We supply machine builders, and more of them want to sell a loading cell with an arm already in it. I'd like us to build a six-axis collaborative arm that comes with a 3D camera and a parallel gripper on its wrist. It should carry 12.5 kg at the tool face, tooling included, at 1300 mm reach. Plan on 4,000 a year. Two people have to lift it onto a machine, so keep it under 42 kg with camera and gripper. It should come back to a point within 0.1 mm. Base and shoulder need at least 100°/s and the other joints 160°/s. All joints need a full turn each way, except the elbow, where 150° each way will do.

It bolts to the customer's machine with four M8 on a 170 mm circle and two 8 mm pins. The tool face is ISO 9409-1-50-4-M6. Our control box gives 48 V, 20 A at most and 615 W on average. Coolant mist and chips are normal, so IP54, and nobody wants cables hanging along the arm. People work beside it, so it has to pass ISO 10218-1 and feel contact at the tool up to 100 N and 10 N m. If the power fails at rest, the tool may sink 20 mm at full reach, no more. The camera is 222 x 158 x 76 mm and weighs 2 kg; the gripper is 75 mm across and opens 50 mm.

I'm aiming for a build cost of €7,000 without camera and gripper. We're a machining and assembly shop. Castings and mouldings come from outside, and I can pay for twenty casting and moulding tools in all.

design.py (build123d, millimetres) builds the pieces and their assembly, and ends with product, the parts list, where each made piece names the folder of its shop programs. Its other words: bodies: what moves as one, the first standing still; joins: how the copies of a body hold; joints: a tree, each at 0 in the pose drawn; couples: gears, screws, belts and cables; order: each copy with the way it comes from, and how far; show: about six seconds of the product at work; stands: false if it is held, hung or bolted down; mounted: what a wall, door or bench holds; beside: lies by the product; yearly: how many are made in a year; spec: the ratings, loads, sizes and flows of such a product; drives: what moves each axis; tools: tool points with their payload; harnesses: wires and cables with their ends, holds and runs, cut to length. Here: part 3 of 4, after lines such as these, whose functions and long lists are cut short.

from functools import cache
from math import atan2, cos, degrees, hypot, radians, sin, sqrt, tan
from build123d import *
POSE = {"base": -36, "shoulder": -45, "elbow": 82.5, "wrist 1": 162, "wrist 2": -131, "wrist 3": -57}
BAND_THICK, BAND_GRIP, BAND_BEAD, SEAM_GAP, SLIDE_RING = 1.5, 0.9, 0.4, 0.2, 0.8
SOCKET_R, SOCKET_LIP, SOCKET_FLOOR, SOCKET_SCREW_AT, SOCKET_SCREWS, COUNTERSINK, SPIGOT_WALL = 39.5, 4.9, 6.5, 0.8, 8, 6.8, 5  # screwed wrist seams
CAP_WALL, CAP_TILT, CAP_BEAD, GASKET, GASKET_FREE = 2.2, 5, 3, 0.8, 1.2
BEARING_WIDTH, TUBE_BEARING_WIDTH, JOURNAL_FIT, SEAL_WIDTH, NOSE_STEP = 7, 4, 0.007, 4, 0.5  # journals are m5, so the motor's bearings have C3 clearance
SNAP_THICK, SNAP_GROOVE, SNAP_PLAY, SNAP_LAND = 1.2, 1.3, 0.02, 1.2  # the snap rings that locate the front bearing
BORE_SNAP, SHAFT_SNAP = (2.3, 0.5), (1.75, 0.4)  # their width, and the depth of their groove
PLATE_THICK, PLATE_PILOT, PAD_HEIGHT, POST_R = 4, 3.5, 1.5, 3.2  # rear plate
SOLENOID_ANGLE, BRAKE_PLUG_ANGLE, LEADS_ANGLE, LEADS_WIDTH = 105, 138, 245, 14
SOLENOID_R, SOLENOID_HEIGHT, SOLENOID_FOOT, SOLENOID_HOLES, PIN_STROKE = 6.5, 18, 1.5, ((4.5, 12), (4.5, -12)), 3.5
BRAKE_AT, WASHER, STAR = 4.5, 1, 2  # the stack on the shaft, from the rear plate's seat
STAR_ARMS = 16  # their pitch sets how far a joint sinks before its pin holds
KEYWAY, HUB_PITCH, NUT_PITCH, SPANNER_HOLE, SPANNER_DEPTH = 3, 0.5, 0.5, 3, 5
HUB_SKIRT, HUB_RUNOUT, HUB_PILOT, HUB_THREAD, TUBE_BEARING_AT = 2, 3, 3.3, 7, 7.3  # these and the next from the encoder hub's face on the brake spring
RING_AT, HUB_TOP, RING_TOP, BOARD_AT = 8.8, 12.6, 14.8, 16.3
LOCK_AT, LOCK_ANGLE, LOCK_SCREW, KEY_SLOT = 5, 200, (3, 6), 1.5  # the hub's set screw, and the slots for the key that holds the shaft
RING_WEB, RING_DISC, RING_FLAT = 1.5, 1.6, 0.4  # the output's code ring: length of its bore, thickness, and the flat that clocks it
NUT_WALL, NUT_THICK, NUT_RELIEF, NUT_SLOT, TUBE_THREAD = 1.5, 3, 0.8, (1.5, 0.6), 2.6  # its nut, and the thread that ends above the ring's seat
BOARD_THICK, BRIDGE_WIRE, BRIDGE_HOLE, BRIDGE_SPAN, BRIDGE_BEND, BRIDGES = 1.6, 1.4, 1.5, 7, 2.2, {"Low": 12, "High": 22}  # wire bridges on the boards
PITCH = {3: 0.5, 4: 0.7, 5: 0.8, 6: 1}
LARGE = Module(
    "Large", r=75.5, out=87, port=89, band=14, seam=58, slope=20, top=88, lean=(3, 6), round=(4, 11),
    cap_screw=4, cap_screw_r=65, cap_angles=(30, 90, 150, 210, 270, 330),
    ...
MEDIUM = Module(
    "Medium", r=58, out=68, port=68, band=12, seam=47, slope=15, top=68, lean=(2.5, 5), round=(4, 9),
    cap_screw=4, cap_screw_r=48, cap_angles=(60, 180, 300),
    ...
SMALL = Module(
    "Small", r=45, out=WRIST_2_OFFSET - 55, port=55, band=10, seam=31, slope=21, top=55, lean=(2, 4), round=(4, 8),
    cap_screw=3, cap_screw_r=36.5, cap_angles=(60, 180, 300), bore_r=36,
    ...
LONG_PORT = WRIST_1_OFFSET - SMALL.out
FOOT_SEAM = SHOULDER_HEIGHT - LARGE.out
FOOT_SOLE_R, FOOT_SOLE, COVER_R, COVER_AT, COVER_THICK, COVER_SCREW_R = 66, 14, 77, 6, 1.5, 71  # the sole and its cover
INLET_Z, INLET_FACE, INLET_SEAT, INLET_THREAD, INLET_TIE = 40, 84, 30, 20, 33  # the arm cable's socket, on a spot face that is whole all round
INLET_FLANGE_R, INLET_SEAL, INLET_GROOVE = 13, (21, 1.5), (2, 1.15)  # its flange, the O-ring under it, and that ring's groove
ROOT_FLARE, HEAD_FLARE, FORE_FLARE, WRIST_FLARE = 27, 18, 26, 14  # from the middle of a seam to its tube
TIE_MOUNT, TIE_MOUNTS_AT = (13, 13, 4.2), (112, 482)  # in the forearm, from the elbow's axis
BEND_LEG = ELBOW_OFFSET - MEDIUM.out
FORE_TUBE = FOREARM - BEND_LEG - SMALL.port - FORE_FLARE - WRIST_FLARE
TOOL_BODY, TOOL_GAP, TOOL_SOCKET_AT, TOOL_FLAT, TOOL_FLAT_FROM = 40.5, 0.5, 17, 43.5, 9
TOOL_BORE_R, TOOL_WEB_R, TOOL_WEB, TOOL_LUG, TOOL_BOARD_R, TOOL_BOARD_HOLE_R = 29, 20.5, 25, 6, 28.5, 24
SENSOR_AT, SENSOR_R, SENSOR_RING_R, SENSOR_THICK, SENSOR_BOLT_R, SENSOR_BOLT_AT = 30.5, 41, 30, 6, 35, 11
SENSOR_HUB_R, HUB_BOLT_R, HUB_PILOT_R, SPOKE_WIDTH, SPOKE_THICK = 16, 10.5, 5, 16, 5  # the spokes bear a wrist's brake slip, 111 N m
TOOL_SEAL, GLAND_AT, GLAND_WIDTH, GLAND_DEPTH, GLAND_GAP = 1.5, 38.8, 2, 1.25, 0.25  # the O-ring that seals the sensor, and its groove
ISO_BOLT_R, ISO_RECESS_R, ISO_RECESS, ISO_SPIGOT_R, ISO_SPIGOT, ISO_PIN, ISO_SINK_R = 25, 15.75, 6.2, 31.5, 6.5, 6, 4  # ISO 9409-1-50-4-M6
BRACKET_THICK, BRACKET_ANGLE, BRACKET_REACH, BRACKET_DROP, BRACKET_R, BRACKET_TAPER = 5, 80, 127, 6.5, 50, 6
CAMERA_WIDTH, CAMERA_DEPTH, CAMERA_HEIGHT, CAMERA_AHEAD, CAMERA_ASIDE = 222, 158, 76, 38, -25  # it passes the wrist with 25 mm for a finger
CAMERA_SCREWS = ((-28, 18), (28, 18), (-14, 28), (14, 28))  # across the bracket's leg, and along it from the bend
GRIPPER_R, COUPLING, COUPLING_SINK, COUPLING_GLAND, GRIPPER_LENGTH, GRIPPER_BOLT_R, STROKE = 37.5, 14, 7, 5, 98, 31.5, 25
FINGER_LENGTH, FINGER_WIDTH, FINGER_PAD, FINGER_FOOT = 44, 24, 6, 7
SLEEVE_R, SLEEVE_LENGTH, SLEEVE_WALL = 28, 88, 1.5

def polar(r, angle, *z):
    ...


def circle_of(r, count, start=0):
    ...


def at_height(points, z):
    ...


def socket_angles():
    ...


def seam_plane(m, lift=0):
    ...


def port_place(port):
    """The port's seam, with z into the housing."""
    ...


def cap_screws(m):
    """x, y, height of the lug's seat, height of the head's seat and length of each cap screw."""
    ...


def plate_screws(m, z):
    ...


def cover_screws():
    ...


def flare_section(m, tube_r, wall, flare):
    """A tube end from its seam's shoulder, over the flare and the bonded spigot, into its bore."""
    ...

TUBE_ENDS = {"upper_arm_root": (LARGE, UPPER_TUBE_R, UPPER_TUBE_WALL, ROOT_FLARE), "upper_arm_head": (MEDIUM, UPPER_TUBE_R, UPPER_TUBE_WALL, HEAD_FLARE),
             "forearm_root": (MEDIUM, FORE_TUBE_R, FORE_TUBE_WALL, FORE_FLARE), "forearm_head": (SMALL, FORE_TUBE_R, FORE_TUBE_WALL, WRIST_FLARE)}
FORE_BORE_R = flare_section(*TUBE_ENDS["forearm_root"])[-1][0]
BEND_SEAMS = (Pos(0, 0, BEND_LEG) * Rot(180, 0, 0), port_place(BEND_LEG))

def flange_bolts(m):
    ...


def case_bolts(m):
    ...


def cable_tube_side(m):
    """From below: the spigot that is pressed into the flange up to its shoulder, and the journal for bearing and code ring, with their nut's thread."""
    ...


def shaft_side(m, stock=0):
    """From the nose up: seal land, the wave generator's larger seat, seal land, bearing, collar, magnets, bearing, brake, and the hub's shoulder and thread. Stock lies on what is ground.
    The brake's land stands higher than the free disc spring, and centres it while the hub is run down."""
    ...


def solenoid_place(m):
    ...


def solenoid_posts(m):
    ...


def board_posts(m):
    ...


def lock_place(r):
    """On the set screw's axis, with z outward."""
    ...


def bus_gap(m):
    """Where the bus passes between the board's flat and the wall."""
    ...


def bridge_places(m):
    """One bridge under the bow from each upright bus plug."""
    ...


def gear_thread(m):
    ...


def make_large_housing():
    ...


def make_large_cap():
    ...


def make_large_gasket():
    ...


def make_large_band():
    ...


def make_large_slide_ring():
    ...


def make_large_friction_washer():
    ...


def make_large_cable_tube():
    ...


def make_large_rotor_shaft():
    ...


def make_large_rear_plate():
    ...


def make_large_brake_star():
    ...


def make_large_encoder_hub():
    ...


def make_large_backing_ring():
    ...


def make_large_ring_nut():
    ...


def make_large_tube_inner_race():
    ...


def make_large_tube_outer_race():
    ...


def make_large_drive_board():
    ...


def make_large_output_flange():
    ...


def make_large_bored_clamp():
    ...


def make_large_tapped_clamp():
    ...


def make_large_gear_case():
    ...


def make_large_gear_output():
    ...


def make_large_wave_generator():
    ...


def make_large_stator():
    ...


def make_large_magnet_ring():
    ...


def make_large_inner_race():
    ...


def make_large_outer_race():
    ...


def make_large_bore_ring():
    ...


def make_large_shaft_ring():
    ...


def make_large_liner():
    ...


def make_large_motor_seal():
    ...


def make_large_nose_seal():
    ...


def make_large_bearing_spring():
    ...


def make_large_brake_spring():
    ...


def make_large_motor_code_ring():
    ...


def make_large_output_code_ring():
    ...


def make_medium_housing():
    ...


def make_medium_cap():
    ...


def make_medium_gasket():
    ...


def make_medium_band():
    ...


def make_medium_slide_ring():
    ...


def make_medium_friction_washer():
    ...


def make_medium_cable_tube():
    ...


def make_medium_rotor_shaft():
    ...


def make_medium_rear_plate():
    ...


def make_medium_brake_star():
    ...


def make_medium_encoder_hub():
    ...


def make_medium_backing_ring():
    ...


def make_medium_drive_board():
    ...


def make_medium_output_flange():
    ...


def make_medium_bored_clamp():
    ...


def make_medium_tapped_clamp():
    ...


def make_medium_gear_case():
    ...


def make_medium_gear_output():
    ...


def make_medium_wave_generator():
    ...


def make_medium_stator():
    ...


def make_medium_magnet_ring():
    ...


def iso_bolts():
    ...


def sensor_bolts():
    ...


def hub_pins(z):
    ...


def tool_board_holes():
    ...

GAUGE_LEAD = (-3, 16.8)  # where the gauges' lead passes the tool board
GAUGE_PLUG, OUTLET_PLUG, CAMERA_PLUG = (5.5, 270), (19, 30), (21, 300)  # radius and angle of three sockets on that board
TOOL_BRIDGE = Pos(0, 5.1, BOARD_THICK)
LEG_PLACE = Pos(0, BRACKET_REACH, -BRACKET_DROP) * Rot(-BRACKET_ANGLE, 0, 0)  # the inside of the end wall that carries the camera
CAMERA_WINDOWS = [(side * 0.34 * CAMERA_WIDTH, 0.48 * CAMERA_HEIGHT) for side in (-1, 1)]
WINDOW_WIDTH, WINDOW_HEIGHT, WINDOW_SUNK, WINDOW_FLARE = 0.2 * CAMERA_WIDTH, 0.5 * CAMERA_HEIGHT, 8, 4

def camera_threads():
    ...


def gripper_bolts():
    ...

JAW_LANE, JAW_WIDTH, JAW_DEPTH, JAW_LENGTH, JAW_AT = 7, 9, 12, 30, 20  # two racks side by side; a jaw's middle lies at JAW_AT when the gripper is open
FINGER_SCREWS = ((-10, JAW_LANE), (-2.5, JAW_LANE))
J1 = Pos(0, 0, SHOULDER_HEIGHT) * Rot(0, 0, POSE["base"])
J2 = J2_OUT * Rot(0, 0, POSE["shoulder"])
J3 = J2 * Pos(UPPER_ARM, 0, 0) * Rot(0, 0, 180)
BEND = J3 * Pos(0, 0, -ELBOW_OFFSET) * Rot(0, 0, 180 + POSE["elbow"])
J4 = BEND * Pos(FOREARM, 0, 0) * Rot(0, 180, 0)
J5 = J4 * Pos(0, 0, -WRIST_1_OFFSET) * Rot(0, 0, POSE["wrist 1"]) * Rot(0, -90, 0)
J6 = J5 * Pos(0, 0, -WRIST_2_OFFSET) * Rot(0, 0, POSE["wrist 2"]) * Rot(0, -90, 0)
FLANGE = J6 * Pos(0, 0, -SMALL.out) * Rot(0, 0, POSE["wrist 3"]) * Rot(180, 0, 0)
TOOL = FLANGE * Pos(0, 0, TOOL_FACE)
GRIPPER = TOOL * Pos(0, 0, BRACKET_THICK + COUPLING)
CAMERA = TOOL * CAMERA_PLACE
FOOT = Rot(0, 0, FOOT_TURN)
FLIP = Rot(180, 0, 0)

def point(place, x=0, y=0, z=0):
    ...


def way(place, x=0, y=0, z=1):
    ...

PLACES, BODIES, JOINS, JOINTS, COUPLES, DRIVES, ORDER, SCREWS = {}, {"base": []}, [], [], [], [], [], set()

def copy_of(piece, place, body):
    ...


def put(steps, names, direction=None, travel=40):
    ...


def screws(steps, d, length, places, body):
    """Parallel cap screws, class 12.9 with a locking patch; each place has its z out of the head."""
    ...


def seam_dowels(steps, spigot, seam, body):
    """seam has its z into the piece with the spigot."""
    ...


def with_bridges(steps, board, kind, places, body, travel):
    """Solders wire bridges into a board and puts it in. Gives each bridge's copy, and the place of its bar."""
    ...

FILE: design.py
def build_module(name, m, shell, frame, output_frame, case, output):
    """One servo joint, built on the bench. Its housing belongs to the body case, its flange to the body output.
    The front bearing takes the gear's thrust both ways: each of its rings lies between a shoulder and a snap ring, which is picked by thickness for 0.05 mm of play at most.
    The spindle is pressed into it while a sleeve backs its inner ring through the empty seal seat. The rear bearing floats under a wave spring.
    The wave generator is pressed on with the shaft's bare rear end on the anvil. The gear's screws are then tightened with the rotor turning, which centres the mesh."""
    steps, rotor, star_body, pin_body = [], f"{name} rotor", f"{name} brake star", f"{name} brake pin"
    up, down, reach = way(frame), way(frame, z=-1), 2 * m.r + 30
    plate_frame = frame * Pos(0, 0, m.plate_z)
    new = lambda piece, z, body: copy_of(f"{m.name} {piece}", (output_frame if body == output else frame) * Pos(0, 0, z), body)
    bearing = lambda z: [new("outer race", z, case), new("inner race", z, rotor)]

    housing_copy = put(steps, [copy_of(shell, frame, case)])
    coils = put(steps, [new("stator", m.stack_z, case)], up, reach)
    front, rear, spindle = bearing(m.front_bearing_z), bearing(m.rear_bearing_z), []
    put(steps, front, up, reach)
    put(steps, [new("bore ring", m.front_bearing_z + BEARING_WIDTH, case)], up, reach)
    shaft = put(spindle, [new("rotor shaft", 0, rotor)])
    magnets = put(spindle, [new("magnet ring", m.stack_z, rotor)], up, 70)
    put(spindle, rear, up)
    steps.append({"group": f"{name} spindle", "steps": spindle})
    put(steps, [f"@{name} spindle"], up, reach)
    put(steps, [new("shaft ring", m.front_bearing_z - SNAP_THICK, rotor)], down, 70)
    seal = put(steps, [new("motor seal", m.seal_z, case)], down, 70)
    put(steps, [new("bearing spring", m.rear_bearing_z + BEARING_WIDTH, case)], up, reach)
    plate = put(steps, [new("rear plate", m.plate_z, case)], up, reach)
    screws(steps, 3, 10, [plate_frame * Pos(spot) for spot in plate_screws(m, PLATE_THICK)], case)

    gear = [new("gear case", 0, case), new("gear output", 0, output)]
    put(steps, gear, down, 70)
    cam = put(steps, [new("wave generator", 0, rotor)], down)
    screws(steps, m.bolt, m.case_bolt, [frame * Pos(x, y, m.gear_z + m.spline_thick) * FLIP for x, y in case_bolts(m)], case)
    outlet = []
    flange = put(outlet, [new("output flange", 0, output)])
    if m is SMALL:
        seam_dowels(outlet, flange, output_frame * Pos(0, 0, -m.out), output)
    nose = put(outlet, [copy_of(f"{m.name} nose seal", output_frame * Pos(0, 0, m.hub_z) * FLIP, output)], up)
    put(outlet, [new("liner", 0, output)], up)
    tube = put(outlet, [new("cable tube", 0, output)], up, reach)
    steps.append({"group": f"{name} output", "steps": outlet})
    put(steps, [f"@{name} output"], down, reach)
    screws(steps, m.bolt, m.flange_bolt, [output_frame * Pos(x, y, m.floor_z) * FLIP for x, y in flange_bolts(m)], output)

    put(steps, [new("slide ring", m.slide_z - SLIDE_RING, output)], down)
    put(steps, [new("backing ring", m.rear_bearing_z + BEARING_WIDTH, rotor)], up, reach)
    z, stack = m.plate_z + m.star_at - WASHER, []
    for piece, thick in (("friction washer", WASHER), ("brake star", STAR), ("friction washer", WASHER), ("brake spring", m.disc_fitted)):
        turn, body = (SOLENOID_ANGLE + 180 / STAR_ARMS, star_body) if piece == "brake star" else (0, rotor)
        stack.append(put(steps, [copy_of(f"{m.name} {piece}", frame * Pos(0, 0, z) * Rot(0, 0, turn), body)], up, reach))
        z += thick
    from_kit = lambda piece, over_hub, body: copy_of(f"{m.kit} {piece}", (output_frame if body == output else frame) * Pos(0, 0, m.plate_z + m.hub_at + over_hub), body)
    hub, lock = put(steps, [new("encoder hub", m.plate_z + m.hub_at, rotor)], up, reach), plate_frame * Pos(0, 0, m.hub_at) * lock_place(m.nut_r)
    put(steps, [copy_of("Lock screw", lock, rotor)], way(lock), 14)
    code = put(steps, [from_kit("motor code ring", RING_AT, rotor)], up, reach)
    put(steps, [from_kit("tube outer race", TUBE_BEARING_AT, rotor), from_kit("tube inner race", TUBE_BEARING_AT, output)], up, reach)
    put(steps, [from_kit("output code ring", TUBE_BEARING_AT + TUBE_BEARING_WIDTH, output)], up, reach)
    put(steps, [from_kit("ring nut", TUBE_BEARING_AT + TUBE_BEARING_WIDTH + RING_WEB, output)], up, reach)
    brake = [copy_of("Solenoid", plate_frame * solenoid_place(m), case), copy_of("Brake pin", plate_frame * solenoid_place(m), pin_body)]
    put(steps, brake, up, reach)
    screws(steps, 3, 8, [plate_frame * Pos(x, y, z + SOLENOID_FOOT) for x, y, z in solenoid_posts(m)], case)
    board = new("drive board", m.plate_z + m.board_at, case)
    bridges = with_bridges(steps, board, m.bridge, {ref: plate_frame * Pos(0, 0, m.board_at) * place for ref, place in bridge_places(m).items()}, case, reach)
    last = screws(steps, 3, 8, [plate_frame * Pos(x, y, z + BOARD_THICK) for x, y, z in board_posts(m)], case)
    ORDER.append({"group": f"{name} module", "steps": steps})

    JOINS.extend([[coils, housing_copy, "glue"], [seal, housing_copy, "press"], [front[1], shaft, "press"], [rear[1], shaft, "press"],
                  [magnets, shaft, "glue"], [cam, shaft, "press"], [nose, flange, "press"], [tube, flange, "press"], [code, hub, "glue"]])
    carried = m is LARGE  # the two large modules turn themselves about their outputs
    JOINTS.extend([{"name": name, "type": "hinge", "on": output if carried else case, "moves": case if carried else output, "at": point(frame, z=m.gear_z + m.gear_length / 2), "axis": up, "range": ELBOW_RANGE if m is MEDIUM else [-360, 360]},
                   {"name": f"{name} motor", "type": "hinge", "on": case, "moves": rotor, "at": point(frame, z=m.deck_z), "axis": up},
                   {"name": f"{name} brake slip", "type": "hinge", "on": rotor, "moves": star_body, "at": point(plate_frame, z=m.star_at + STAR / 2), "axis": up, "holds_by": [stack[2], stack[1]]},
                   {"name": f"{name} brake", "type": "slide", "on": case, "moves": pin_body, "at": point(plate_frame * solenoid_place(m), z=8), "axis": down, "range": [0, PIN_STROKE], "holds_by": brake}])  # the coil holds the pin up, its spring drops it
    COUPLES.append({"follows": f"{name} motor", "drive": name, "ratio": -RATIO if carried else RATIO, "between": [cam, gear[0 if carried else 1]], "unit": True})
    DRIVES.append({"joint": name, "by": [coils, magnets], **RATINGS[m.name], "brake": True})
    return {"name": name, "size": m, "frame": frame, "body": case, "housing": housing_copy, "stator": coils, "solenoid": brake[0], "board": board, "bridges": bridges, "last": last}


def close_seam(m, seam, body):
    """seam has its z into the piece with the pockets or the socket."""
    if m is SMALL:
        for a in socket_angles():
            place = seam * Rot(0, 0, a) * Pos(m.r - BAND_THICK - 0.04, 0, SOCKET_SCREW_AT) * Rot(0, 90, 0)
            put(ORDER, [copy_of("Seam screw", place, body)], way(place), 15)
    else:
        put(ORDER, [copy_of(f"{m.name} tapped clamp", seam * Rot(0, 0, 180), body)], way(seam, 0, -1, 0), m.r + 10)
        put(ORDER, [copy_of(f"{m.name} bored clamp", seam, body)], way(seam, 0, 1, 0), m.r + 10)
        screws(ORDER, m.clamp_screw, 16, [seam * Pos(side * m.clamp_screw_x, m.clamp_seat, 0) * Rot(-90, 0, 0) for side in (-1, 1)], body)
    ORDER.append({"put": [copy_of(f"{m.name} band", seam, body)], "in_place": "opened"})  # stretched over the joint


def mount(m, seam, body, arriving, direction):
    """A turning seam: what arrives, then clamp or screws, then the band."""
    put(ORDER, [arriving], direction)
    close_seam(m, seam, body)


def bonded_tube(name, length_from, first, last, body):
    """An arm tube with its two ends, bonded in a jig with structural epoxy. Their butt faces stay bare, and earth the tube."""
    steps = []
    tube = put(steps, [copy_of(f"{name} tube", first * Pos(0, 0, length_from), body)])
    for end, place in (("root", first), ("head", last)):
        JOINS.append([put(steps, [copy_of(f"{name} {end}", place, body)], way(place, z=-1)), tube, "glue"])
    if name == "Forearm":
        seam_dowels(steps, "Forearm head-1", last, body)
        for end, place, along in zip(("root", "head"), (first, last), TIE_MOUNTS_AT):
            saddle = copy_of("Tie mount", BEND * Pos(along, 0, FORE_BORE_R) * FLIP, body)
            steps.append({"put": [saddle], "path": [way(BEND, z=-20), way(place, z=-60)]})
            JOINS.append([saddle, f"Forearm {end}-1", "glue"])
    ORDER.append({"group": f"{name} tube set", "steps": steps})
    put(ORDER, [f"@{name} tube set"], way(first))


RATIO = 101  # a 100:1 set with its flexspline held and its circular spline as the output
ELBOW_FOLD = 168  # its module allows a turn each way like the others, but beyond this the forearm's wrist housing meets the upper arm
ELBOW_RANGE = [-ELBOW_FOLD - POSE["elbow"], ELBOW_FOLD - POSE["elbow"]]
# N m and degrees a second at the joint: the motor's torque through the gear at 80 %; rated is no more than the gear bears on average.
RATINGS = {"Large": {"rated": 281, "peak": 330, "speed": 120}, "Medium": {"rated": 140, "peak": 150, "speed": 180}, "Small": {"rated": 52, "peak": 56, "speed": 180}}
FOOT_PORT, ELBOW_PORT, FOREARM_PORT = FOOT * Pos(0, 0, FOOT_SEAM) * FLIP, BEND * BEND_SEAMS[0], BEND * BEND_SEAMS[1]
PORTS = [frame * port_place(port) for frame, port in ((J1, LARGE.port), (J2, LARGE.port), (J3, MEDIUM.port), (J4, SMALL.port), (J5, LONG_PORT), (J6, SMALL.port))]
MODULES = [build_module(name, m, shell, frame, seam * FLIP * Pos(0, 0, m.out), case, output) for name, m, shell, frame, seam, case, output in (
    ("base", LARGE, "Large housing", J1, FOOT_PORT, "shoulder link", "base"),
    ("shoulder", LARGE, "Large housing", J2, PORTS[0], "upper arm", "shoulder link"),
    ("elbow", MEDIUM, "Medium housing", J3, ELBOW_PORT, "upper arm", "forearm"),
    ("wrist 1", SMALL, "Small housing", J4, PORTS[4], "forearm", "first wrist link"),
    ("wrist 2", SMALL, "Long small housing", J5, PORTS[5], "first wrist link", "second wrist link"),
    ("wrist 3", SMALL, "Small housing", J6, FLANGE, "second wrist link", "tool"))]

INLET = FOOT * Rot(0, 0, 45) * Pos(INLET_FACE, 0, INLET_Z) * Rot(0, 90, 0)
TOOL_SOCKET, CAMERA_SOCKET = (FLANGE * Pos(0, side * TOOL_FLAT, TOOL_SOCKET_AT) * Rot(-90 * side, 0, 0) for side in (-1, 1))
TOOL_BOARD = FLANGE * Pos(0, 0, TOOL_WEB) * FLIP
SLEEVES = [Pos(364, -611, 0), *(Pos(x, y, SLEEVE_R) * Rot(0, 0, turn) * Rot(0, 90, 0) * Pos(0, 0, -SLEEVE_LENGTH / 2) for x, y, turn in ((445, -588, 93), (511, -577, 96), (590, -461, 0), (592, -609, 0)))]


def build_arm():
    put(ORDER, [copy_of("Foot", FOOT, "base")])
    put(ORDER, [copy_of("Socket seal", INLET * Pos(0, 0, INLET_GROOVE[1] / 2), "base")], way(INLET))
    put(ORDER, [copy_of("Arm socket", INLET, "base")], way(INLET))
    mount(LARGE, FOOT_PORT, "base", "@base module", way(J1))
    mount(LARGE, PORTS[0], "shoulder link", "@shoulder module", way(J2))
    bonded_tube("Upper arm", ROOT_FLARE, PORTS[1] * FLIP, PORTS[2] * FLIP, "upper arm")
    close_seam(LARGE, PORTS[1], "upper arm")
    put(ORDER, ["@elbow module"], way(PORTS[2]))
    close_seam(MEDIUM, PORTS[2], "upper arm")
    mount(MEDIUM, ELBOW_PORT, "forearm", copy_of("Elbow bend", BEND, "forearm"), way(ELBOW_PORT))
    bonded_tube("Forearm", FORE_FLARE, FOREARM_PORT * FLIP, PORTS[3] * FLIP, "forearm")
    close_seam(MEDIUM, FOREARM_PORT, "forearm")
    put(ORDER, ["@wrist 1 module"], way(PORTS[3]))
    close_seam(SMALL, PORTS[3], "forearm")
    mount(SMALL, PORTS[4], "first wrist link", "@wrist 2 module", way(PORTS[4]))
    mount(SMALL, PORTS[5], "second wrist link", "@wrist 3 module", way(PORTS[5]))


def build_tool_flange():
    pinned, cell, steps, out, back = [], [], [], way(FLANGE), way(FLANGE, z=-1)
    sensor = put(cell, [copy_of("Force sensor", FLANGE * Pos(0, 0, SENSOR_AT), "tool")])
    JOINS.append([put(cell, [copy_of("Gauge foil", FLANGE * Pos(0, 0, SENSOR_AT), "tool")], back), sensor, "glue"])
    plate = put(pinned, [copy_of("Tool plate", FLANGE, "tool")])
    pinned.append({"put": [copy_of("Tool seal", FLANGE * Pos(0, 0, GLAND_AT), "tool")], "in_place": "opened"})  # stretched into its groove
    pins = [copy_of("Hub dowel", FLANGE * Pos(spot), "tool") for spot in hub_pins(SENSOR_AT)]
    put(pinned, pins, back)
    JOINS.extend([pin, plate, "press"] for pin in pins)
    cell.append({"group": "pinned plate", "steps": pinned})
    put(cell, ["@pinned plate"], out)
    screws(cell, 4, 10, [FLANGE * Pos(x, y, SENSOR_AT) * FLIP for x, y in circle_of(HUB_BOLT_R, 6)], "tool")
    put(steps, [copy_of("Tool housing", FLANGE, "tool")])
    put(steps, [copy_of("Tool socket", TOOL_SOCKET, "tool")], way(TOOL_SOCKET))
    put(steps, [copy_of("Camera socket", CAMERA_SOCKET, "tool")], way(CAMERA_SOCKET))
    steps.append({"group": "load cell", "steps": cell})
    put(steps, ["@load cell"], out)
    screws(steps, 4, 25, [FLANGE * Pos(x, y, SENSOR_BOLT_AT) * FLIP for x, y in sensor_bolts()], "tool")
    with_bridges(steps, copy_of("Tool board", TOOL_BOARD, "tool"), "Low", {"J1": TOOL_BOARD * TOOL_BRIDGE}, "tool", 40)
    screws(steps, 3, 6, [TOOL_BOARD * Pos(x, -y, BOARD_THICK) for x, y in tool_board_holes()], "tool")
    ORDER.append({"group": "tool flange", "steps": steps})
    mount(SMALL, FLANGE, "tool", "@tool flange", out)


def fit_covers():
    sole, below = FOOT * Pos(0, 0, COVER_AT - GASKET - COVER_THICK), way(FOOT, z=-1)
    put(ORDER, [copy_of("Sole gasket", sole * Pos(0, 0, COVER_THICK), "base")], below)
    put(ORDER, [copy_of("Sole cover", sole, "base")], below)
    screws(ORDER, 3, 8, [sole * Pos(x, y) * FLIP for x, y in cover_screws()], "base")
    for module in MODULES:
        m, frame, body = module["size"], module["frame"], module["body"]
        put(ORDER, [copy_of(f"{m.name} gasket", frame * seam_plane(m).location, body)], way(frame), 70)
        put(ORDER, [copy_of(f"{m.name} cap", frame, body)], way(frame), 70)
        for length in sorted({row[4] for row in cap_screws(m)}):
            screws(ORDER, m.cap_screw, length, [frame * Pos(x, y, seat) for x, y, _, seat, n in cap_screws(m) if n == length], body)


def fit_tooling():
    out, eye, deck = way(TOOL), [], TOOL * LEG_PLACE
    JOINS.append([put(ORDER, [copy_of("Dowel", TOOL * Pos(0, -ISO_BOLT_R, -6), "tool")], out), "Tool plate-1", "press"])
    put(eye, [copy_of("Camera", CAMERA, "tool"), *(copy_of(piece, CAMERA * Pos(x, y, CAMERA_DEPTH / 2 - WINDOW_SUNK), "tool") for piece, (x, y) in zip(("Projector window", "Lens window"), CAMERA_WINDOWS))])
    put(eye, [copy_of("Camera bracket", TOOL, "tool")], way(deck, z=-1))
    screws(eye, 5, 12, [deck * Pos(x, y, 0) * FLIP for x, y in CAMERA_SCREWS], "tool")
    ORDER.append({"group": "camera on its bracket", "steps": eye})
    put(ORDER, ["@camera on its bracket"], out)
    put(ORDER, [copy_of("Gripper coupling", TOOL * Pos(0, 0, BRACKET_THICK), "tool")], out)
    screws(ORDER, 6, 20, [GRIPPER * Pos(x, y, -COUPLING_SINK) for x, y in iso_bolts()], "tool")
    body = copy_of("Gripper body", GRIPPER, "tool")
    places = {side: GRIPPER * Rot(0, 0, turn) * Pos(JAW_AT, 0, GRIPPER_LENGTH) for side, turn in (("right finger", 0), ("left finger", 180))}
    jaws = [copy_of("Gripper jaw", place, side) for side, place in places.items()]
    put(ORDER, [body, *jaws], out)
    for x, y in gripper_bolts():
        ORDER.append({"put": [copy_of("Screw M5x12", GRIPPER * Pos(x, y, 5), "tool")], "path": [way(GRIPPER, z=14), way(GRIPPER, x, y, 0)]})
    for jaw, (side, place) in zip(jaws, places.items()):
        put(ORDER, [copy_of("Finger", place, side)], out)
        screws(ORDER, 3, 12, [place * Pos(x, y, FINGER_FOOT) for x, y in FINGER_SCREWS], side)
        JOINTS.append({"name": side, "type": "slide", "on": "tool", "moves": side, "at": point(place, 0, JAW_LANE, -JAW_DEPTH / 2), "axis": way(place, -1, 0, 0), "range": [0, STROKE]})
        # The gripper has one motor for both jaws, and no brake but a worm that locks itself
        DRIVES.append({"joint": side, "by": [body, jaw], "rated": 130, "peak": 185, "speed": 75, "brake": True})
    put(ORDER, [copy_of("Tool plug", TOOL_SOCKET * Rot(0, 0, 180), "tool")], way(TOOL_SOCKET))
    put(ORDER, [copy_of("Camera plug", CAMERA_SOCKET * Rot(0, 0, 180), "tool")], way(CAMERA_SOCKET), 20)
    put(ORDER, [copy_of("Sleeve", place, "base") for place in SLEEVES], [0, 0, 1])


build_arm()
build_tool_flange()
fit_covers()
fit_tooling()

# ---------------------------------------------------------------- Bill of materials
PAINT, BRIGHT, CAP_GREY, BAND_GREY, BLACK = "#b9b9b9 paint", "#c4c4c4 anodised", "#7c7c7c plastic", "#4c4c4c rubber", "#2a2a2a paint"
PIECES = {}


def made(name, material, finish):
    PIECES[name] = {"folder": name.lower().replace(" ", "_"), "material": material, "finish": finish}


def bought(name, what, material, finish, grams, **more):
    PIECES[name] = {"bought": what, "material": material, "finish": finish, "grams": grams, **more}


def threads(places, d, depth, direction=(0, 0, -1), male=False, pitch=None):
    return [{"male": male, "d": d, "pitch": pitch or PITCH[d], "from": list(p), "to": [v + depth * w for v, w in zip(p, direction)]} for p in places]


# Motor currents are rms. At its joint's top speed each winding makes 40 to 41 V peak between two leads.
# Shoulder and elbow hold the payload at full reach for long: their rated torque asks under 16 kPa of the air gap, which a shut, uncooled motor bears.
for m, gear_grams, motor_grams, constant, peak_amps, bearing_type in ((LARGE, (1400, 1200, 300), (800, 320), 0.235, 17.5, "ball bearing 6806-2Z/C3 30x42x7"),
                                                                      (MEDIUM, (620, 540, 140), (350, 190), 0.155, 12.3, "ball bearing 6805-2Z/C3 25x37x7"),
                                                                      (SMALL, (330, 290, 80), (170, 45), 0.155, 4.5, "ball bearing 6804-2Z/C3 20x32x7")):
    motor = f"{constant} N m/A, {m.motor_amps} A rms without end, {constant * peak_amps:.1f} N m at {peak_amps} A rms for seconds"
    for piece, material, finish in (("housing", "aluminium A356", PAINT), ("cap", "PP", CAP_GREY), ("gasket", "foam", BAND_GREY), ("band", "rubber NBR", BAND_GREY),
                                    ("slide ring", "acetal (POM)", "#4c4c4c plastic"), ("friction washer", "phosphor bronze", "phosphor bronze"), ("cable tube", "mild steel S235", "blackened steel"),
                                    ("rotor shaft", "alloy steel 42CrMo4", "steel"), ("rear plate", "aluminium A380", "aluminium"), ("brake star", "spring steel", "blackened steel"),
                                    ("backing ring", "free-cutting steel 11SMnPb30", "blackened steel"), ("encoder hub", "aluminium 6061-T6", "aluminium"), ("drive board", "FR4", "green")):
        made(f"{m.name} {piece}", material, finish)
    made(f"{m.name} output flange", *(("aluminium 7075-T6", "aluminium") if m is SMALL else ("steel C45", "blackened steel")))
    PIECES[f"{m.name} rotor shaft"]["threads"] = threads([(0, 0, shaft_side(m)[-1][1])], 2 * m.nut_r, HUB_THREAD - HUB_RUNOUT, male=True, pitch=HUB_PITCH)
    PIECES[f"{m.name} cable tube"]["threads"] = threads([(0, 0, cable_tube_side(m)[-1][1])], 2 * m.tip_r, TUBE_THREAD, male=True, pitch=NUT_PITCH)
    PIECES[f"{m.name} encoder hub"]["threads"] = threads([(0, 0, HUB_THREAD)], 2 * m.nut_r, HUB_THREAD - HUB_PILOT, pitch=HUB_PITCH)
    if m is not SMALL:
        made(f"{m.name} bored clamp", "aluminium 6061-T6", "aluminium")
        made(f"{m.name} tapped clamp", "aluminium 6061-T6", "aluminium")
    gear = f"strain wave reducer, hat type, size {m.gear_size}, 100:1, with crossed roller bearing, {2 * m.gear_r} x {m.gear_length}" + ", outer ring made to order" * (m is SMALL)
    bought(f"{m.name} gear case", gear, "steel", "steel", gear_grams[0])
    bought(f"{m.name} gear output", gear, "steel", "blackened steel", gear_grams[1], threads=threads(at_height(flange_bolts(m), m.gear_z), m.bolt, gear_thread(m), (0, 0, 1)))
    bought(f"{m.name} wave generator", gear, "steel", "steel", gear_grams[2])
    for piece, finish, grams in zip(("stator", "magnet ring"), ("copper", "blackened steel"), motor_grams):
        bought(f"{m.name} {piece}", f"frameless servo motor {2 * m.stator_r} x {m.stack}, 48 V, {motor}", "steel", finish, grams)
    for piece, share in (("inner race", 0.6), ("outer race", 1.2)):
        bought(f"{m.name} {piece}", bearing_type, "steel", "steel", share * m.journal_r)
    bought(f"{m.name} liner", f"thin-wall PTFE tube {2 * m.tube_bore_r:g} x 0.3, cut to length, one end flanged", "PTFE", "white plastic", round(0.4 * m.tube_bore_r))
    bought(f"{m.name} motor seal", f"shaft seal {2 * m.seal_r:g}x{2 * m.seal_seat_r:g}x4 NBR", "rubber NBR", "black rubber", 3)
    bought(f"{m.name} nose seal", f"shaft seal {2 * (m.nose_r - NOSE_STEP):g}x{2 * (m.nose_r - NOSE_STEP + 4):g}x4 NBR", "rubber NBR", "black rubber", 3)
    bought(f"{m.name} bearing spring", f"wave spring washer for a {2 * m.bearing_r:g} mm bore, free height 3", "spring steel", "steel", round(0.044 * m.bearing_r, 1), flexible=True)
    for seat, r, (width, _) in (("bore", m.bearing_r, BORE_SNAP), ("shaft", m.journal_r, SHAFT_SNAP)):
        bought(f"{m.name} {seat} ring", f"snap ring (circlip without lugs) for a {2 * r:g} mm {seat}, {width} x {SNAP_THICK}, in graded thicknesses", "spring steel", "blackened steel", round(0.058 * r * width, 1), flexible=True)
    outer, inner, thick = m.disc
    bought(f"{m.name} brake spring", f"disc spring for slip clutches {outer}x{inner}x{thick}, free height {m.disc_free}", "spring steel", "blackened steel", round(0.0062 * (outer ** 2 - inner ** 2) * thick))
for m, bearing_type in ((LARGE, "6703-2Z 17x23x4"), (SMALL, "6701-2Z 12x18x4")):  # the elbow shares the large joints' code rings, tube bearing and nut
    made(f"{m.name} ring nut", "aluminium 7075-T6", "aluminium")
    PIECES[f"{m.name} ring nut"]["threads"] = threads([(0, 0, NUT_THICK)], 2 * m.tip_r, NUT_THICK - NUT_RELIEF, pitch=NUT_PITCH)
    for piece, share in (("tube inner race", 0.2), ("tube outer race", 0.3)):
        bought(f"{m.name} {piece}", f"ball bearing {bearing_type}", "steel", "steel", round(share * m.tip_r, 1))
    for piece, (_, outer, pairs, pole), share in (("motor", m.motor_code, 1.4), ("output", m.output_code, 0.4)):
        bought(f"{m.name} {piece} code ring", f"magnetic absolute encoder ring {2 * outer:g} mm, axial nonius, {pairs}/{pairs - 1} pairs of {pole} mm poles" + ", bore with a flat" * (piece == "output"), "steel", "blackened steel", round(share * outer))
made("Sole cover", "aluminium 5052-H32", "aluminium")
made("Sole gasket", "foam", BAND_GREY)
for kind in BRIDGES:
    made(f"{kind} wire bridge", "brass C260", "brass")
made("Long small housing", "aluminium A356", PAINT)
made("Elbow bend", "aluminium A356", PAINT)
made("Foot", "aluminium A356", PAINT)
for piece in ("Upper arm tube", "Upper arm root", "Upper arm head", "Forearm tube", "Forearm root", "Forearm head", "Tool housing", "Tool plate"):
    made(piece, "aluminium 6061-T6", BRIGHT)
made("Force sensor", "aluminium 7075-T6", "aluminium")
made("Tool board", "FR4", "green")
made("Camera bracket", "aluminium A380", BLACK)
made("Finger", "aluminium 6061-T6", "#8c9092 anodised")
SOLENOID, CAMERA_UNIT, GRIPPER_UNIT = "pull solenoid actuator 12 V 2 W, with return spring and hardened 4 mm pin", "structured-light 3D camera 48 V, 45 W, 120 W in a capture, single-pair Ethernet", "servo gripper, parallel, with its motor, 24 V, 50 mm stroke, 130 N"
bought("Solenoid", SOLENOID, "steel", "zinc steel", 16)
bought("Brake pin", SOLENOID, "steel", "steel", 3)
bought("Arm socket", "M23 hybrid panel socket, 2 + PE pins of 28 A, 3 signal pins and a screened 100 ohm pair, sealed, with a cable-tie backshell", "brass", "nickel", 45, threads=threads([(0, 0, 0)], INLET_THREAD, 12, male=True, pitch=1.5))
for user, contacts in (("Tool", "8 pins"), ("Camera", "4 pins, hybrid, for 4 A and single-pair Ethernet")):
    bought(f"{user} socket", f"M8 panel socket, {contacts}, with leads", "brass", "nickel", 6, threads=threads([(0, 0, 0)], 8, 9, male=True, pitch=1) + threads([(0, 0, 9)], 8, 6.5, male=True, pitch=1))
    bought(f"{user} plug", f"M8 angled plug, {contacts}, moulded on its lead", "TPU", "black plastic", 8, threads=threads([(0, 0, 9)], 8, 6, pitch=1))
bought("Lock screw", "set screw M3x6 with a brass tip and a locking patch", "steel", "blackened steel", 0.3, threads=threads([(0, 0, LOCK_SCREW[1])], LOCK_SCREW[0], LOCK_SCREW[1] - 1, male=True))
bought("Tie mount", "adhesive cable tie mount 13 x 13, for curved faces", "PA6", "white plastic", 0.5)
bought("Gauge foil", "strain gauge foil, six full bridges 1 kOhm, matched to aluminium, with lead", "PET", "#b5651d plastic", 1)
bought("Camera", CAMERA_UNIT, "aluminium", BLACK, 1970, threads=threads(camera_threads(), 5, 9, (0, 1, 0)))
bought("Projector window", CAMERA_UNIT, "glass", "#2c4a64 plastic", 15)
bought("Lens window", CAMERA_UNIT, "glass", "#15181c plastic", 15)
bought("Gripper coupling", "gripper coupling ISO 9409-1-50-4-M6, with spring contacts", "aluminium", BLACK, 130, threads=threads(at_height(gripper_bolts(), COUPLING), 5, 10))
bought("Gripper body", GRIPPER_UNIT, "aluminium", BLACK, 780)
bought("Gripper jaw", GRIPPER_UNIT, "steel", "steel", 35, threads=threads(at_height(FINGER_SCREWS, 0), 3, 7))
bought("Sleeve", "workpiece: steel sleeve 56 x 88", "steel", "nickel", 175, prop=True)
PIECES.update({"Seam screw": {"bought": "ISO10642 M3x10"}, "Dowel": {"bought": "ISO2338 6x16"}, "Hub dowel": {"bought": "ISO2338 3x10"}, "Seam dowel": {"bought": "ISO2338 3x6"},
               "Tool seal": {"bought": "ORING 79x1.5", "material": "silicone"}, "Socket seal": {"bought": "ORING {}x{}".format(*INLET_SEAL), "material": "rubber NBR"},
               **{f"Screw M{d}x{n}": {"bought": f"ISO4762 M{d}x{n}"} for d, n in sorted(SCREWS)}})

# ---------------------------------------------------------------- Wiring
# Rails: 48 V, 20 A from the control box, which is not part of the arm, through the socket in the foot. At rated torque and top speed the shoulder draws 17 A, the elbow 13 A and a wrist 4.7 A;
#   the controller shares the 20 A among the axes, 10 A of them at most beyond the elbow, and keeps the mean under 615 W. The box's brake resistor lies on the arm's side of its contactor.
#   Each drive board makes 12 V, 1 A (gate drivers, brake), 5 V (encoders) and 3.3 V (controllers) from it; the tool board makes 24 V, 1.5 A (gripper) and 3.3 V.
# Fuses: 20 A in the box for four AWG20 wires on 6 A contacts, 10 A on the elbow's board for four AWG24 or AWG26 on 3 A contacts; on the tool board 2 A for the gripper and 3 A for the camera.
# Bus: 48 V, earth, the stop line and an RS-485 pair go from board to board, through each joint's cable tube and each housing's port (J2 and J1). A screw of each board earths its housing.
#   Its wires are thin-wall torsion wire; they lie loose side by side to take the joint's twist, and are tied down on each side of it. The pair has no jacket and a lay of 40 mm,
#   which a wrist's full turn changes by a third.
# Stop button, category 1: one channel drops the stop line, ENABLE. Both controllers of each board see this at once (GO); the motors brake the arm within 0.9 s, and the pins drop at rest.
#   1.4 s after the line has dropped, a timer on each board takes the 12 V from gate drivers and brake in hardware. The other channel opens the box's 48 V contactor after 1.5 s;
#   every board's converter stops under 40 V, which no coasting motor reaches. The pins meet running stars only if the supply or a drive fails.
#   On each board the second controller checks angle, current and the stop's ramp, reports by its own transceiver, and can cut that 12 V too.
# Motors: three half bridges with shunts on the joint's own board, J3, "... motor lead". Brakes: a low-side switch on that board and a diode across the coil, J4, "... brake lead".
# Encoders: two reader chips under that board, over the motor's and the output's code ring; they need no cable.
# Force sensor: six full bridges on three converters of the tool board, J2, "Gauge lead". Gripper: J3 of the tool board, "Outlet lead" to the M8 socket, then "Tool lead".
# Camera: 48 V, 2.5 A in a capture, from J4 of the tool board, "Camera outlet lead" to a socket of its own, then "Camera lead". Its 100BASE-T1 touches no board:
#   "Camera link" is a 100 ohm pair of screened 50 ohm wires, unbroken from the foot through all six joints. It has three connectors in line: the two sockets, and a plug in the tool flange.
HARNESSES, ROUTES = [], []
PLUG_TOP = {"PHD12": 9, "NF12": 17, "XH6": 9.8, "PH2": 8.4}  # over the board
BUS_NETS = ("+48V",) * 4 + ("GND",) * 4 + ("BUS_A", "BUS_B", "ENABLE", "PE")  # along a plug, two to a column
BUS_COLOURS = {"+48V": "red", "GND": "black", "PE": "green-yellow", "ENABLE": "yellow", "BUS_A": "white", "BUS_B": "blue"}  # in the order of the arm socket's pins
PHASE_COLOURS = {"U": "red", "V": "white", "W": "black"}
BUNDLE_R, SIGNAL_AWG = {20: 2.6, 24: 2, 26: 1.8}, {20: 26, 24: 28, 26: 28}  # by the size of the bus's power wires
BASE, SHOULDER, ELBOW, WRIST_1, WRIST_2, WRIST_3 = MODULES


def harness(name, after, ends, runs, **more):
    HARNESSES.append({"name": name, "after": after, "ends": ends, "runs": runs, **more})


def plug(module, ref, **more):
    return {"board": module["board"], "ref": ref, **more}


def board_top(m):
    return m.plate_z + m.board_at + BOARD_THICK


def arch(frame, start, end, z, rise=None):
    """Three points of a bow from over one place to over another."""
    rise = rise or hypot(start[0] - end[0], start[1] - end[1]) / 2
    return [point(frame, *((a + b + c * (a - b)) / 2 for a, b in zip(start, end)), z + s * rise) for c, s in (polar(1, turn) for turn in (35, 90, 145))]


def bus_pins(kind):
    """The pin of each of the bus's wires."""
    if kind == "M23":
        return [list(BUS_COLOURS).index(net) + 1 for net in BUS_NETS]
    return [k + 1 if kind == "PHD12" else k // 2 + 1 + len(BUS_NETS) // 2 * (k % 2) for k in range(len(BUS_NETS))]


def over_the_bridge(module, ref, size):
    """The tie on a plug's bridge, and a point of the bow on each side of it. Under the elbow's low cap the wires lie beside the bar."""
    m, (bridge, bar) = module["size"], module["bridges"][ref]
    x, y, _ = bridge_places(m)[ref].position
    half = hypot(*(a - b for a, b in zip(polar(*(m.tube_plug if ref == "J2" else m.port_plug)), (x, y))))
    top = bar * Pos(0, *polar(BUNDLE_R[size] + BRIDGE_WIRE / 2 + 0.1, 30 if m is MEDIUM else 90))
    return [point(top, 2.6 - half, 0, -2.7), {"tie": bridge, "at": point(top), "along": way(top, 1, 0, 0)}, point(top, half - 3.5, 0, -3.6)]


def down_the_tube(module, size):
    """From J2 over its bridge into the cable tube, and out of the output flange."""
    m, frame = module["size"], module["frame"]
    return [*over_the_bridge(module, "J2", size), *(point(frame, z=z) for z in (board_top(m), m.deck_z, m.floor_z))]


def out_of_the_port(module, size, high=0):
    """From J1 past the board's flat, and out of the port, so high over its axis. The elbow's plug lies flat, and has no bridge."""
    m, frame = module["size"], module["frame"]
    (x, y), top = bus_gap(m), board_top(m)
    r = min(20, m.port - x)
    start = [point(frame, x - 14, y, top + 7), point(frame, x - 4, y + 5, top + 6), point(frame, x, y + 5, top - 4)] if m is MEDIUM else [*over_the_bridge(module, "J1", size), point(frame, x, y, top)]
    return [*start, point(frame, x + 0.3 * r, 1, high + 0.3 * r), point(frame, m.port, 0, high)]


def bus_end(module, ref, **more):
    return plug(module, ref, keyed="J1 and J2 are wired alike", **more), module["size"].sockets[ref == "J2"]


def runs_along(route, lengths):
    """route: points and holds from the end a to the end b. lengths: the free wire from each end or hold to the next. Gives the runs and their holds."""
    lengths, holds = iter(lengths), {}
    runs = [["a", next(lengths)]]
    for step in route:
        if isinstance(step, dict):
            holds[hold := f"hold {len(holds) + 1}"] = step
            runs[-1].append(hold)
            runs.append([hold, next(lengths)])
        else:
            runs[-1].append(step)
    runs[-1].append("b")
    return runs, holds


def bus(name, after, first, second, route, lengths, size, amps):
    ROUTES.append([{"after": after, **step} if isinstance(step, dict) else step for step in route])
    runs, holds = runs_along(route, lengths)
    runs = [{"via": via, "cover": "ties"} if len(via) == 3 and via[1] > FORE_TUBE / 2 else via for via in runs]  # bundled along the arm tubes
    wires = []
    for net, a, b in zip(BUS_NETS, bus_pins(first[1]), bus_pins(second[1])):
        kind = f"AWG{size if net in ('+48V', 'GND', 'PE') else SIGNAL_AWG[size]} {BUS_COLOURS[net]} ETFE torsion" + ", twisted pair" * net.startswith("BUS")
        fused = net == "+48V" and first[0].get("board") == ELBOW["board"]
        wires.append(("+48V_OUT>+48V" if fused else net, f"a.{a}", f"b.{b}", kind, amps / 4 if net in ("+48V", "GND") else 0.05))
    harness(f"Bus to {name}", after, {"a": first[0], "b": second[0]}, runs, wires=wires, holds=holds)


def taped(tube_end, along):
    bore = flare_section(*TUBE_ENDS["upper_arm_root"])[-1][0]
    return {"by": "tape", "on": f"{tube_end}-1", "at": point(J2, along, 0, bore - BUNDLE_R[20] - 0.15), "along": way(J2, 1, 0, 0)}


INLET_PINS = {"on": "Arm socket-1", "by": "solder", "at": point(INLET, z=-12), "out": way(INLET, z=-1), "pins": {str(k + 1): point(INLET, x, y, -12) for k, (x, y) in enumerate(circle_of(5.5, 8))}}
RELIEF = {"tie": "Arm socket-1", "at": point(INLET, z=-INLET_TIE), "along": way(INLET, z=-1)}
TOOL_TIE = {"tie": f"Low wire bridge-{len(PLACES['Low wire bridge'])}", "at": point(TOOL_BOARD * TOOL_BRIDGE, 0, -BUNDLE_R[26] - BRIDGE_WIRE / 2 - 1.6, BRIDGES["Low"]), "along": way(TOOL_BOARD), "after": "Screw M3x6-1"}
FOREARM_TIES = [{"tie": f"Tie mount-{k + 1}", "at": point(place, z=TIE_MOUNT[2] + BUNDLE_R[24] + 0.1), "along": way(place, 1, 0, 0)} for k, place in enumerate(PLACES["Tie mount"])]
ROUND_THE_BEND = [point(BEND, 0.29 * BEND_LEG, 0, 0.05 * BEND_LEG), point(BEND, BEND_LEG, 0, -26)]
bus("base", "@base module", (INLET_PINS, "M23"), bus_end(BASE, "J2", fitted_in_place=True), [RELIEF, point(INLET, -12, 0, 12 - INLET_FACE), *down_the_tube(BASE, 20)[::-1]], (21, 275, 28), 20, LARGE.bus_amps)
bus("shoulder", "@shoulder module", bus_end(BASE, "J1"), bus_end(SHOULDER, "J2", fitted_in_place=True), [*out_of_the_port(BASE, 20), *down_the_tube(SHOULDER, 20)[::-1]], (34, 295, 28), 20, LARGE.bus_amps)
bus("elbow", "@Upper arm tube set", bus_end(SHOULDER, "J1"), bus_end(ELBOW, "J1", after="Medium band-1"),
    [*out_of_the_port(SHOULDER, 20, 24), taped("Upper arm root", 130), taped("Upper arm head", 510), *out_of_the_port(ELBOW, 20, 16)[::-1]], (34, 141, 382, 130), 20, LARGE.bus_amps)
bus("wrist 1", "@Forearm tube set", bus_end(ELBOW, "J2", fitted_in_place=True), bus_end(WRIST_1, "J1", after="Small band-1"),
    [*down_the_tube(ELBOW, 24), *ROUND_THE_BEND, *FOREARM_TIES, *out_of_the_port(WRIST_1, 24, 12)[::-1]], (20, 363, 371, 120, 21), 24, MEDIUM.bus_amps)
bus("wrist 2", "@wrist 2 module", bus_end(WRIST_1, "J2", fitted_in_place=True), bus_end(WRIST_2, "J1"), [*down_the_tube(WRIST_1, 24), *out_of_the_port(WRIST_2, 24)[::-1]], (18, 214, 21), 24, SMALL.bus_amps)
bus("wrist 3", "@wrist 3 module", bus_end(WRIST_2, "J2", fitted_in_place=True), bus_end(WRIST_3, "J1"), [*down_the_tube(WRIST_2, 24)[:-1], *out_of_the_port(WRIST_3, 24)[::-1]], (18, 193, 21), 24, 8)
bus("tool", "@tool flange", bus_end(WRIST_3, "J2", fitted_in_place=True), ({"board": "Tool board-1", "ref": "J1", "after": "Screw M3x6-1"}, "PHD12"),
    [*down_the_tube(WRIST_3, 26), TOOL_TIE], (18, 136, 3.7), 26, 3.5)

for module in MODULES:
    m, frame, name = module["size"], module["frame"], module["name"].capitalize()
    side, top = frame * Rot(0, 0, LEADS_ANGLE), board_top(m)
    if m is SMALL:
        points = [point(side, m.stator_r + 4, 0, m.plate_z + 4), point(side, m.r - m.wall - 2.5, 0, top), *arch(side, (m.r - m.wall - 2, 0), (m.motor_plug_r, 0), top + PLUG_TOP["XH6"], 5)]
    else:
        points = [point(side, m.stator_r + 8, 0, m.plate_z + 1), point(side, m.r - m.wall - 4, 0, top - 8)]
    size, each, motor_lead, brake_lead = {"Large": (16, 1, 58, 43), "Medium": (18, 1, 53, 33), "Small": (24, 2, 69, 34)}[m.name]  # each: wires to a phase
    coils = {"on": module["stator"], "by": "lead", "at": point(side, m.stator_r - 3.5, 0, m.plate_z - 3.4), "out": way(side, 0.87, 0, 0.5), "row": way(side, 0, 1 if m is MEDIUM else -1, 0), "pitch": 3.5 / each}
    harness(f"{name} motor lead", module["stator"], {"motor": coils, "drive": plug(module, "J3", after=module["last"])}, [["motor", motor_lead, *points, "drive"]],
            wires=[(f"PHASE_{phase}", f"motor.{k + 1}", f"drive.{k + 1}", f"AWG{size} {PHASE_COLOURS[phase]} silicone", m.motor_amps / each) for k, phase in enumerate(m.phases)])
    coil = frame * Pos(0, 0, m.plate_z + SOLENOID_HEIGHT) * solenoid_place(m)
    harness(f"{name} brake lead", module["last"], {"coil": {"on": module["solenoid"], "by": "lead", "at": point(coil), "out": way(coil), "row": way(coil, 0, -1, 0), "pitch": 2}, "drive": plug(module, "J4")},
            [["coil", brake_lead, *arch(frame, polar(m.pin_r, SOLENOID_ANGLE), polar(m.pin_r, BRAKE_PLUG_ANGLE), top + PLUG_TOP["PH2"], 4.5 * (m is MEDIUM)), "drive"]],
            wires=[("+12V_SAFE", "coil.1", "drive.1", "AWG26 red silicone", 0.17), ("BRAKE", "coil.2", "drive.2", "AWG26 black silicone", 0.17)])

GAUGE_NETS = ("+3V3", *(f"G{k + 1}{side}" for k in range(6) for side in "PN"), "GND")
OUTLET_NETS = ("TOOL_A", "TOOL_B", "IN1", "IN0", "+24V_OUT", "OUT1", "OUT0", "GND")
COLOURS = ("white", "brown", "green", "yellow", "grey", "pink", "blue", "red")  # DIN 47100
harness("Gauge lead", "Screw M3x6-1",
        {"foil": {"on": "Gauge foil-1", "by": "lead", "at": point(FLANGE, *GAUGE_LEAD, SENSOR_AT - 0.3), "out": way(TOOL_BOARD), "row": way(FLANGE, -1, 0, 0), "pitch": 0.7}, "board": {"board": "Tool board-1", "ref": "J2"}},
        [["foil", 35, point(FLANGE, *GAUGE_LEAD, TOOL_WEB - 2), *arch(TOOL_BOARD, (GAUGE_LEAD[0], -GAUGE_LEAD[1]), polar(*GAUGE_PLUG), 11), "board"]],
        wires=[(net, f"foil.{k + 1}", f"board.{k + 1}", f"AWG30 {COLOURS[k % len(COLOURS)]} PTFE", 0.01) for k, net in enumerate(GAUGE_NETS)])
harness("Outlet lead", "Screw M3x6-1",
        {"socket": {"on": "Tool socket-1", "by": "lead", "at": point(TOOL_SOCKET, z=-9), "out": way(TOOL_SOCKET, z=-1), "pins": {str(k + 1): point(TOOL_SOCKET, x, y, -9) for k, (x, y) in enumerate(circle_of(1.6, 8))}},
         "board": {"board": "Tool board-1", "ref": "J3", "fitted_in_place": True}},
        [["socket", 48, point(TOOL_BOARD, 0, 26, 8), point(TOOL_BOARD, 4, 18, 15), point(TOOL_BOARD, 13, 12, 18), "board"]],
        wires=[(net, f"socket.{k + 1}", f"board.{k + 1}", f"AWG26 {COLOURS[k]} PTFE", 1.5 if net in ("+24V_OUT", "GND") else 0.1) for k, net in enumerate(OUTLET_NETS)])
harness("Tool lead", "Tool plug-1",
        {"plug": {"on": "Tool socket-1", "drawn": "Tool plug-1", "by": "M8 8", "at": point(TOOL_SOCKET, -14, 0, 15), "out": way(TOOL_SOCKET, -1, 0, 0)},
         "gripper": {"on": "Gripper coupling-1", "by": "mould", "at": point(GRIPPER, -GRIPPER_R - COUPLING_GLAND, 0, -COUPLING / 2), "out": way(GRIPPER, -1, 0, 0)}},
        [{"via": ["plug", 120, point(FLANGE, -42, -46, 22), point(FLANGE, -60, -16, 48), point(FLANGE, -56, -2, 62), "gripper"], "cover": "sleeve"}],
        wires=[(OUTLET_NETS[pin - 1], f"plug.{pin}", f"gripper.{k + 1}", f"AWG26 {COLOURS[pin - 1]} flex", amps) for k, (pin, amps) in enumerate(((5, 0.7), (8, 0.7), (1, 0.05), (2, 0.05)))])


def camera_supply(start, end):
    return [(net, f"{start}.{k + 1}", f"{end}.{k + 1}", f"AWG22 {colour} PTFE", 2.5) for k, (net, colour) in enumerate((("+48V_OUT", "red"), ("GND", "black")))]


def camera_pair(start, first, end, last, size=32):
    """The screens go to the shell of each round connector, and to the third pin of the small plug."""
    return [(net, f"{start}.{first + k}", f"{end}.{last + k}", f"AWG{size} {colour} screened ETFE torsion", 0.02) for k, (net, colour) in enumerate((("CAM_P", "orange"), ("CAM_N", "grey")))]


def past_the_board(module):
    """Where the camera's link passes over a drive board, between the bus's two plugs."""
    m = module["size"]
    return [point(module["frame"], x, y, board_top(m) + z) for x, y, z in {"Large": [(30, 0, 22)], "Medium": [(34, 8, 8), (24, 14, 13)], "Small": [(20, 0, 12)]}[m.name]]


CAMERA_INLET = TOOL * LEG_PLACE * Pos(-85, 18, BRACKET_THICK) * FLIP
LINK_PLUG = {"by": "PicoBlade 3", "at": point(TOOL_BOARD, -14, -8, 14), "body": "tool"}
harness("Camera outlet lead", "Screw M3x6-1",
        {"socket": {"on": "Camera socket-1", "by": "lead", "at": point(CAMERA_SOCKET, z=-9), "out": way(CAMERA_SOCKET, z=-1), "pins": {str(k + 1): point(CAMERA_SOCKET, x, y, -9) for k, (x, y) in enumerate(circle_of(1.4, 4))}},
         "board": {"board": "Tool board-1", "ref": "J4", "fitted_in_place": True}, "link": {**LINK_PLUG, "out": way(TOOL_BOARD, 0, -1, 0), "mates": "Camera link.b"}},
        [["socket", 31, point(TOOL_BOARD, 0, -26, 9), point(TOOL_BOARD, 3, -23, 16), point(TOOL_BOARD, 9, -19, 16), "board"], ["socket", 32, point(TOOL_BOARD, -2, -26, 9), point(TOOL_BOARD, -12, -20, 13), "link"]],
        wires=camera_supply("socket", "board") + camera_pair("socket", 3, "link", 1))
LINK_ROUTE = ROUTES[0]  # it is threaded through each module with that module's bus, and shares its ties
for module, route in zip(MODULES, ROUTES[1:]):
    LINK_ROUTE = [*LINK_ROUTE[:-1], *past_the_board(module), *route[1:]]

LINK_RUNS, LINK_HOLDS = runs_along([*LINK_ROUTE, point(TOOL_BOARD, -4, 3.5, 12), point(TOOL_BOARD, -12, 3, 13)], (22, 266, 45, 295, 45, 141, 382, 143, 360, 371, 120, 25, 204, 25, 189, 25, 136, 24))
harness("Camera link", "@base module", {"a": INLET_PINS, "b": {**LINK_PLUG, "out": way(TOOL_BOARD, 0, 1, 0), "mates": "Camera outlet lead.link", "after": "Screw M3x6-1"}},
        LINK_RUNS, holds=LINK_HOLDS, wires=camera_pair("a", len(BUS_COLOURS) + 1, "b", 1))
harness("Camera lead", "Camera plug-1",
        {"plug": {"on": "Camera socket-1", "drawn": "Camera plug-1", "by": "M8 4", "at": point(CAMERA_SOCKET, -14, 0, 15), "out": way(CAMERA_SOCKET, -1, 0, 0)},
         "camera": {"on": "Camera-1", "by": "M8 4", "at": point(CAMERA_INLET), "out": way(CAMERA_INLET), "row": way(CAMERA_INLET, 1, 0, 0)}},
        [{"via": ["plug", 100, point(FLANGE, -62, 68, 19), "camera"], "cover": "sleeve"}], wires=camera_supply("plug", "camera") + camera_pair("plug", 3, "camera", 3, 26))


def stance(*angles):
    return dict(zip(POSE, angles))


def fingers(closed):
    return {"right finger": closed, "left finger": closed}


OVER_SLEEVE = stance(52.6, 57.65, 35.2, 58.35, 41, -32)
SHOW = [{"move": stance(8, 32, 16, -5, 11, -15), "seconds": 0.9},
        {"move": {**stance(105, 58, -5, 3, 75, -40), **fingers(STROKE)}, "seconds": 1.4},
        {"move": OVER_SLEEVE, "seconds": 1.1},
        {"move": stance(52.6, 61.85, 37.3, 64.65, 41, -32), "seconds": 0.5},
        {"move": fingers(7.8), "seconds": 0.4},
        {"move": fingers(STROKE), "seconds": 0.4},
        {"move": OVER_SLEEVE, "seconds": 0.4},
        {"move": {**stance(0, 0, 0, 0, 0, 0), **fingers(0)}, "seconds": 1.4}]


def copies(piece, shape):
    return [place * shape for place in PLACES[piece]]


if __name__ == "__main__":
    assembly = Compound(children=[
        *copies("Large housing", make_large_housing()),  # Large housing
        *copies("Large cap", make_large_cap()),  # Large cap
        *copies("Large gasket", make_large_gasket()),  # Large gasket
        *copies("Large band", make_large_band()),  # Large band
        *copies("Large slide ring", make_large_slide_ring()),  # Large slide ring
        *copies("Large friction washer", make_large_friction_washer()),  # Large friction washer
        *copies("Large cable tube", make_large_cable_tube()),  # Large cable tube
        *copies("Large rotor shaft", make_large_rotor_shaft()),  # Large rotor shaft
        *copies("Large rear plate", make_large_rear_plate()),  # Large rear plate
        *copies("Large brake star", make_large_brake_star()),  # Large brake star
        *copies("Large encoder hub", make_large_encoder_hub()),  # Large encoder hub
        *copies("Large backing ring", make_large_backing_ring()),  # Large backing ring
        *copies("Large ring nut", make_large_ring_nut()),  # Large ring nut
        *copies("Large tube inner race", make_large_tube_inner_race()),  # Large tube inner race
        *copies("Large tube outer race", make_large_tube_outer_race()),  # Large tube outer race
        *copies("Large drive board", make_large_drive_board()),  # Large drive board
        *copies("Large output flange", make_large_output_flange()),  # Large output flange
        *copies("Large bored clamp", make_large_bored_clamp()),  # Large bored clamp
        *copies("Large tapped clamp", make_large_tapped_clamp()),  # Large tapped clamp
        *copies("Large gear case", make_large_gear_case()),  # Large gear case
        *copies("Large gear output", make_large_gear_output()),  # Large gear output
        *copies("Large wave generator", make_large_wave_generator()),  # Large wave generator
        *copies("Large stator", make_large_stator()),  # Large stator
        *copies("Large magnet ring", make_large_magnet_ring()),  # Large magnet ring
        *copies("Large inner race", make_large_inner_race()),  # Large inner race
        *copies("Large outer race", make_large_outer_race()),  # Large outer race
        *copies("Large bore ring", make_large_bore_ring()),  # Large bore ring
        *copies("Large shaft ring", make_large_shaft_ring()),  # Large shaft ring
        *copies("Large liner", make_large_liner()),  # Large liner
        *copies("Large motor seal", make_large_motor_seal()),  # Large motor seal
        *copies("Large nose seal", make_large_nose_seal()),  # Large nose seal
        *copies("Large bearing spring", make_large_bearing_spring()),  # Large bearing spring
        *copies("Large brake spring", make_large_brake_spring()),  # Large brake spring
        *copies("Large motor code ring", make_large_motor_code_ring()),  # Large motor code ring
        *copies("Large output code ring", make_large_output_code_ring()),  # Large output code ring
        *copies("Medium housing", make_medium_housing()),  # Medium housing
        *copies("Medium cap", make_medium_cap()),  # Medium cap
        *copies("Medium gasket", make_medium_gasket()),  # Medium gasket
        *copies("Medium band", make_medium_band()),  # Medium band
        *copies("Medium slide ring", make_medium_slide_ring()),  # Medium slide ring
        *copies("Medium friction washer", make_medium_friction_washer()),  # Medium friction washer
        *copies("Medium cable tube", make_medium_cable_tube()),  # Medium cable tube
        *copies("Medium rotor shaft", make_medium_rotor_shaft()),  # Medium rotor shaft
        *copies("Medium rear plate", make_medium_rear_plate()),  # Medium rear plate
        *copies("Medium brake star", make_medium_brake_star()),  # Medium brake star
        *copies("Medium encoder hub", make_medium_encoder_hub()),  # Medium encoder hub
        *copies("Medium backing ring", make_medium_backing_ring()),  # Medium backing ring
        *copies("Medium drive board", make_medium_drive_board()),  # Medium drive board
        *copies("Medium output flange", make_medium_output_flange()),  # Medium output flange
        *copies("Medium bored clamp", make_medium_bored_clamp()),  # Medium bored clamp
        *copies("Medium tapped clamp", make_medium_tapped_clamp()),  # Medium tapped clamp
        *copies("Medium gear case", make_medium_gear_case()),  # Medium gear case
        *copies("Medium gear output", make_medium_gear_output()),  # Medium gear output
        *copies("Medium wave generator", make_medium_wave_generator()),  # Medium wave generator
        *copies("Medium stator", make_medium_stator()),  # Medium stator
        *copies("Medium magnet ring", make_medium_magnet_ring()),  # Medium magnet ring
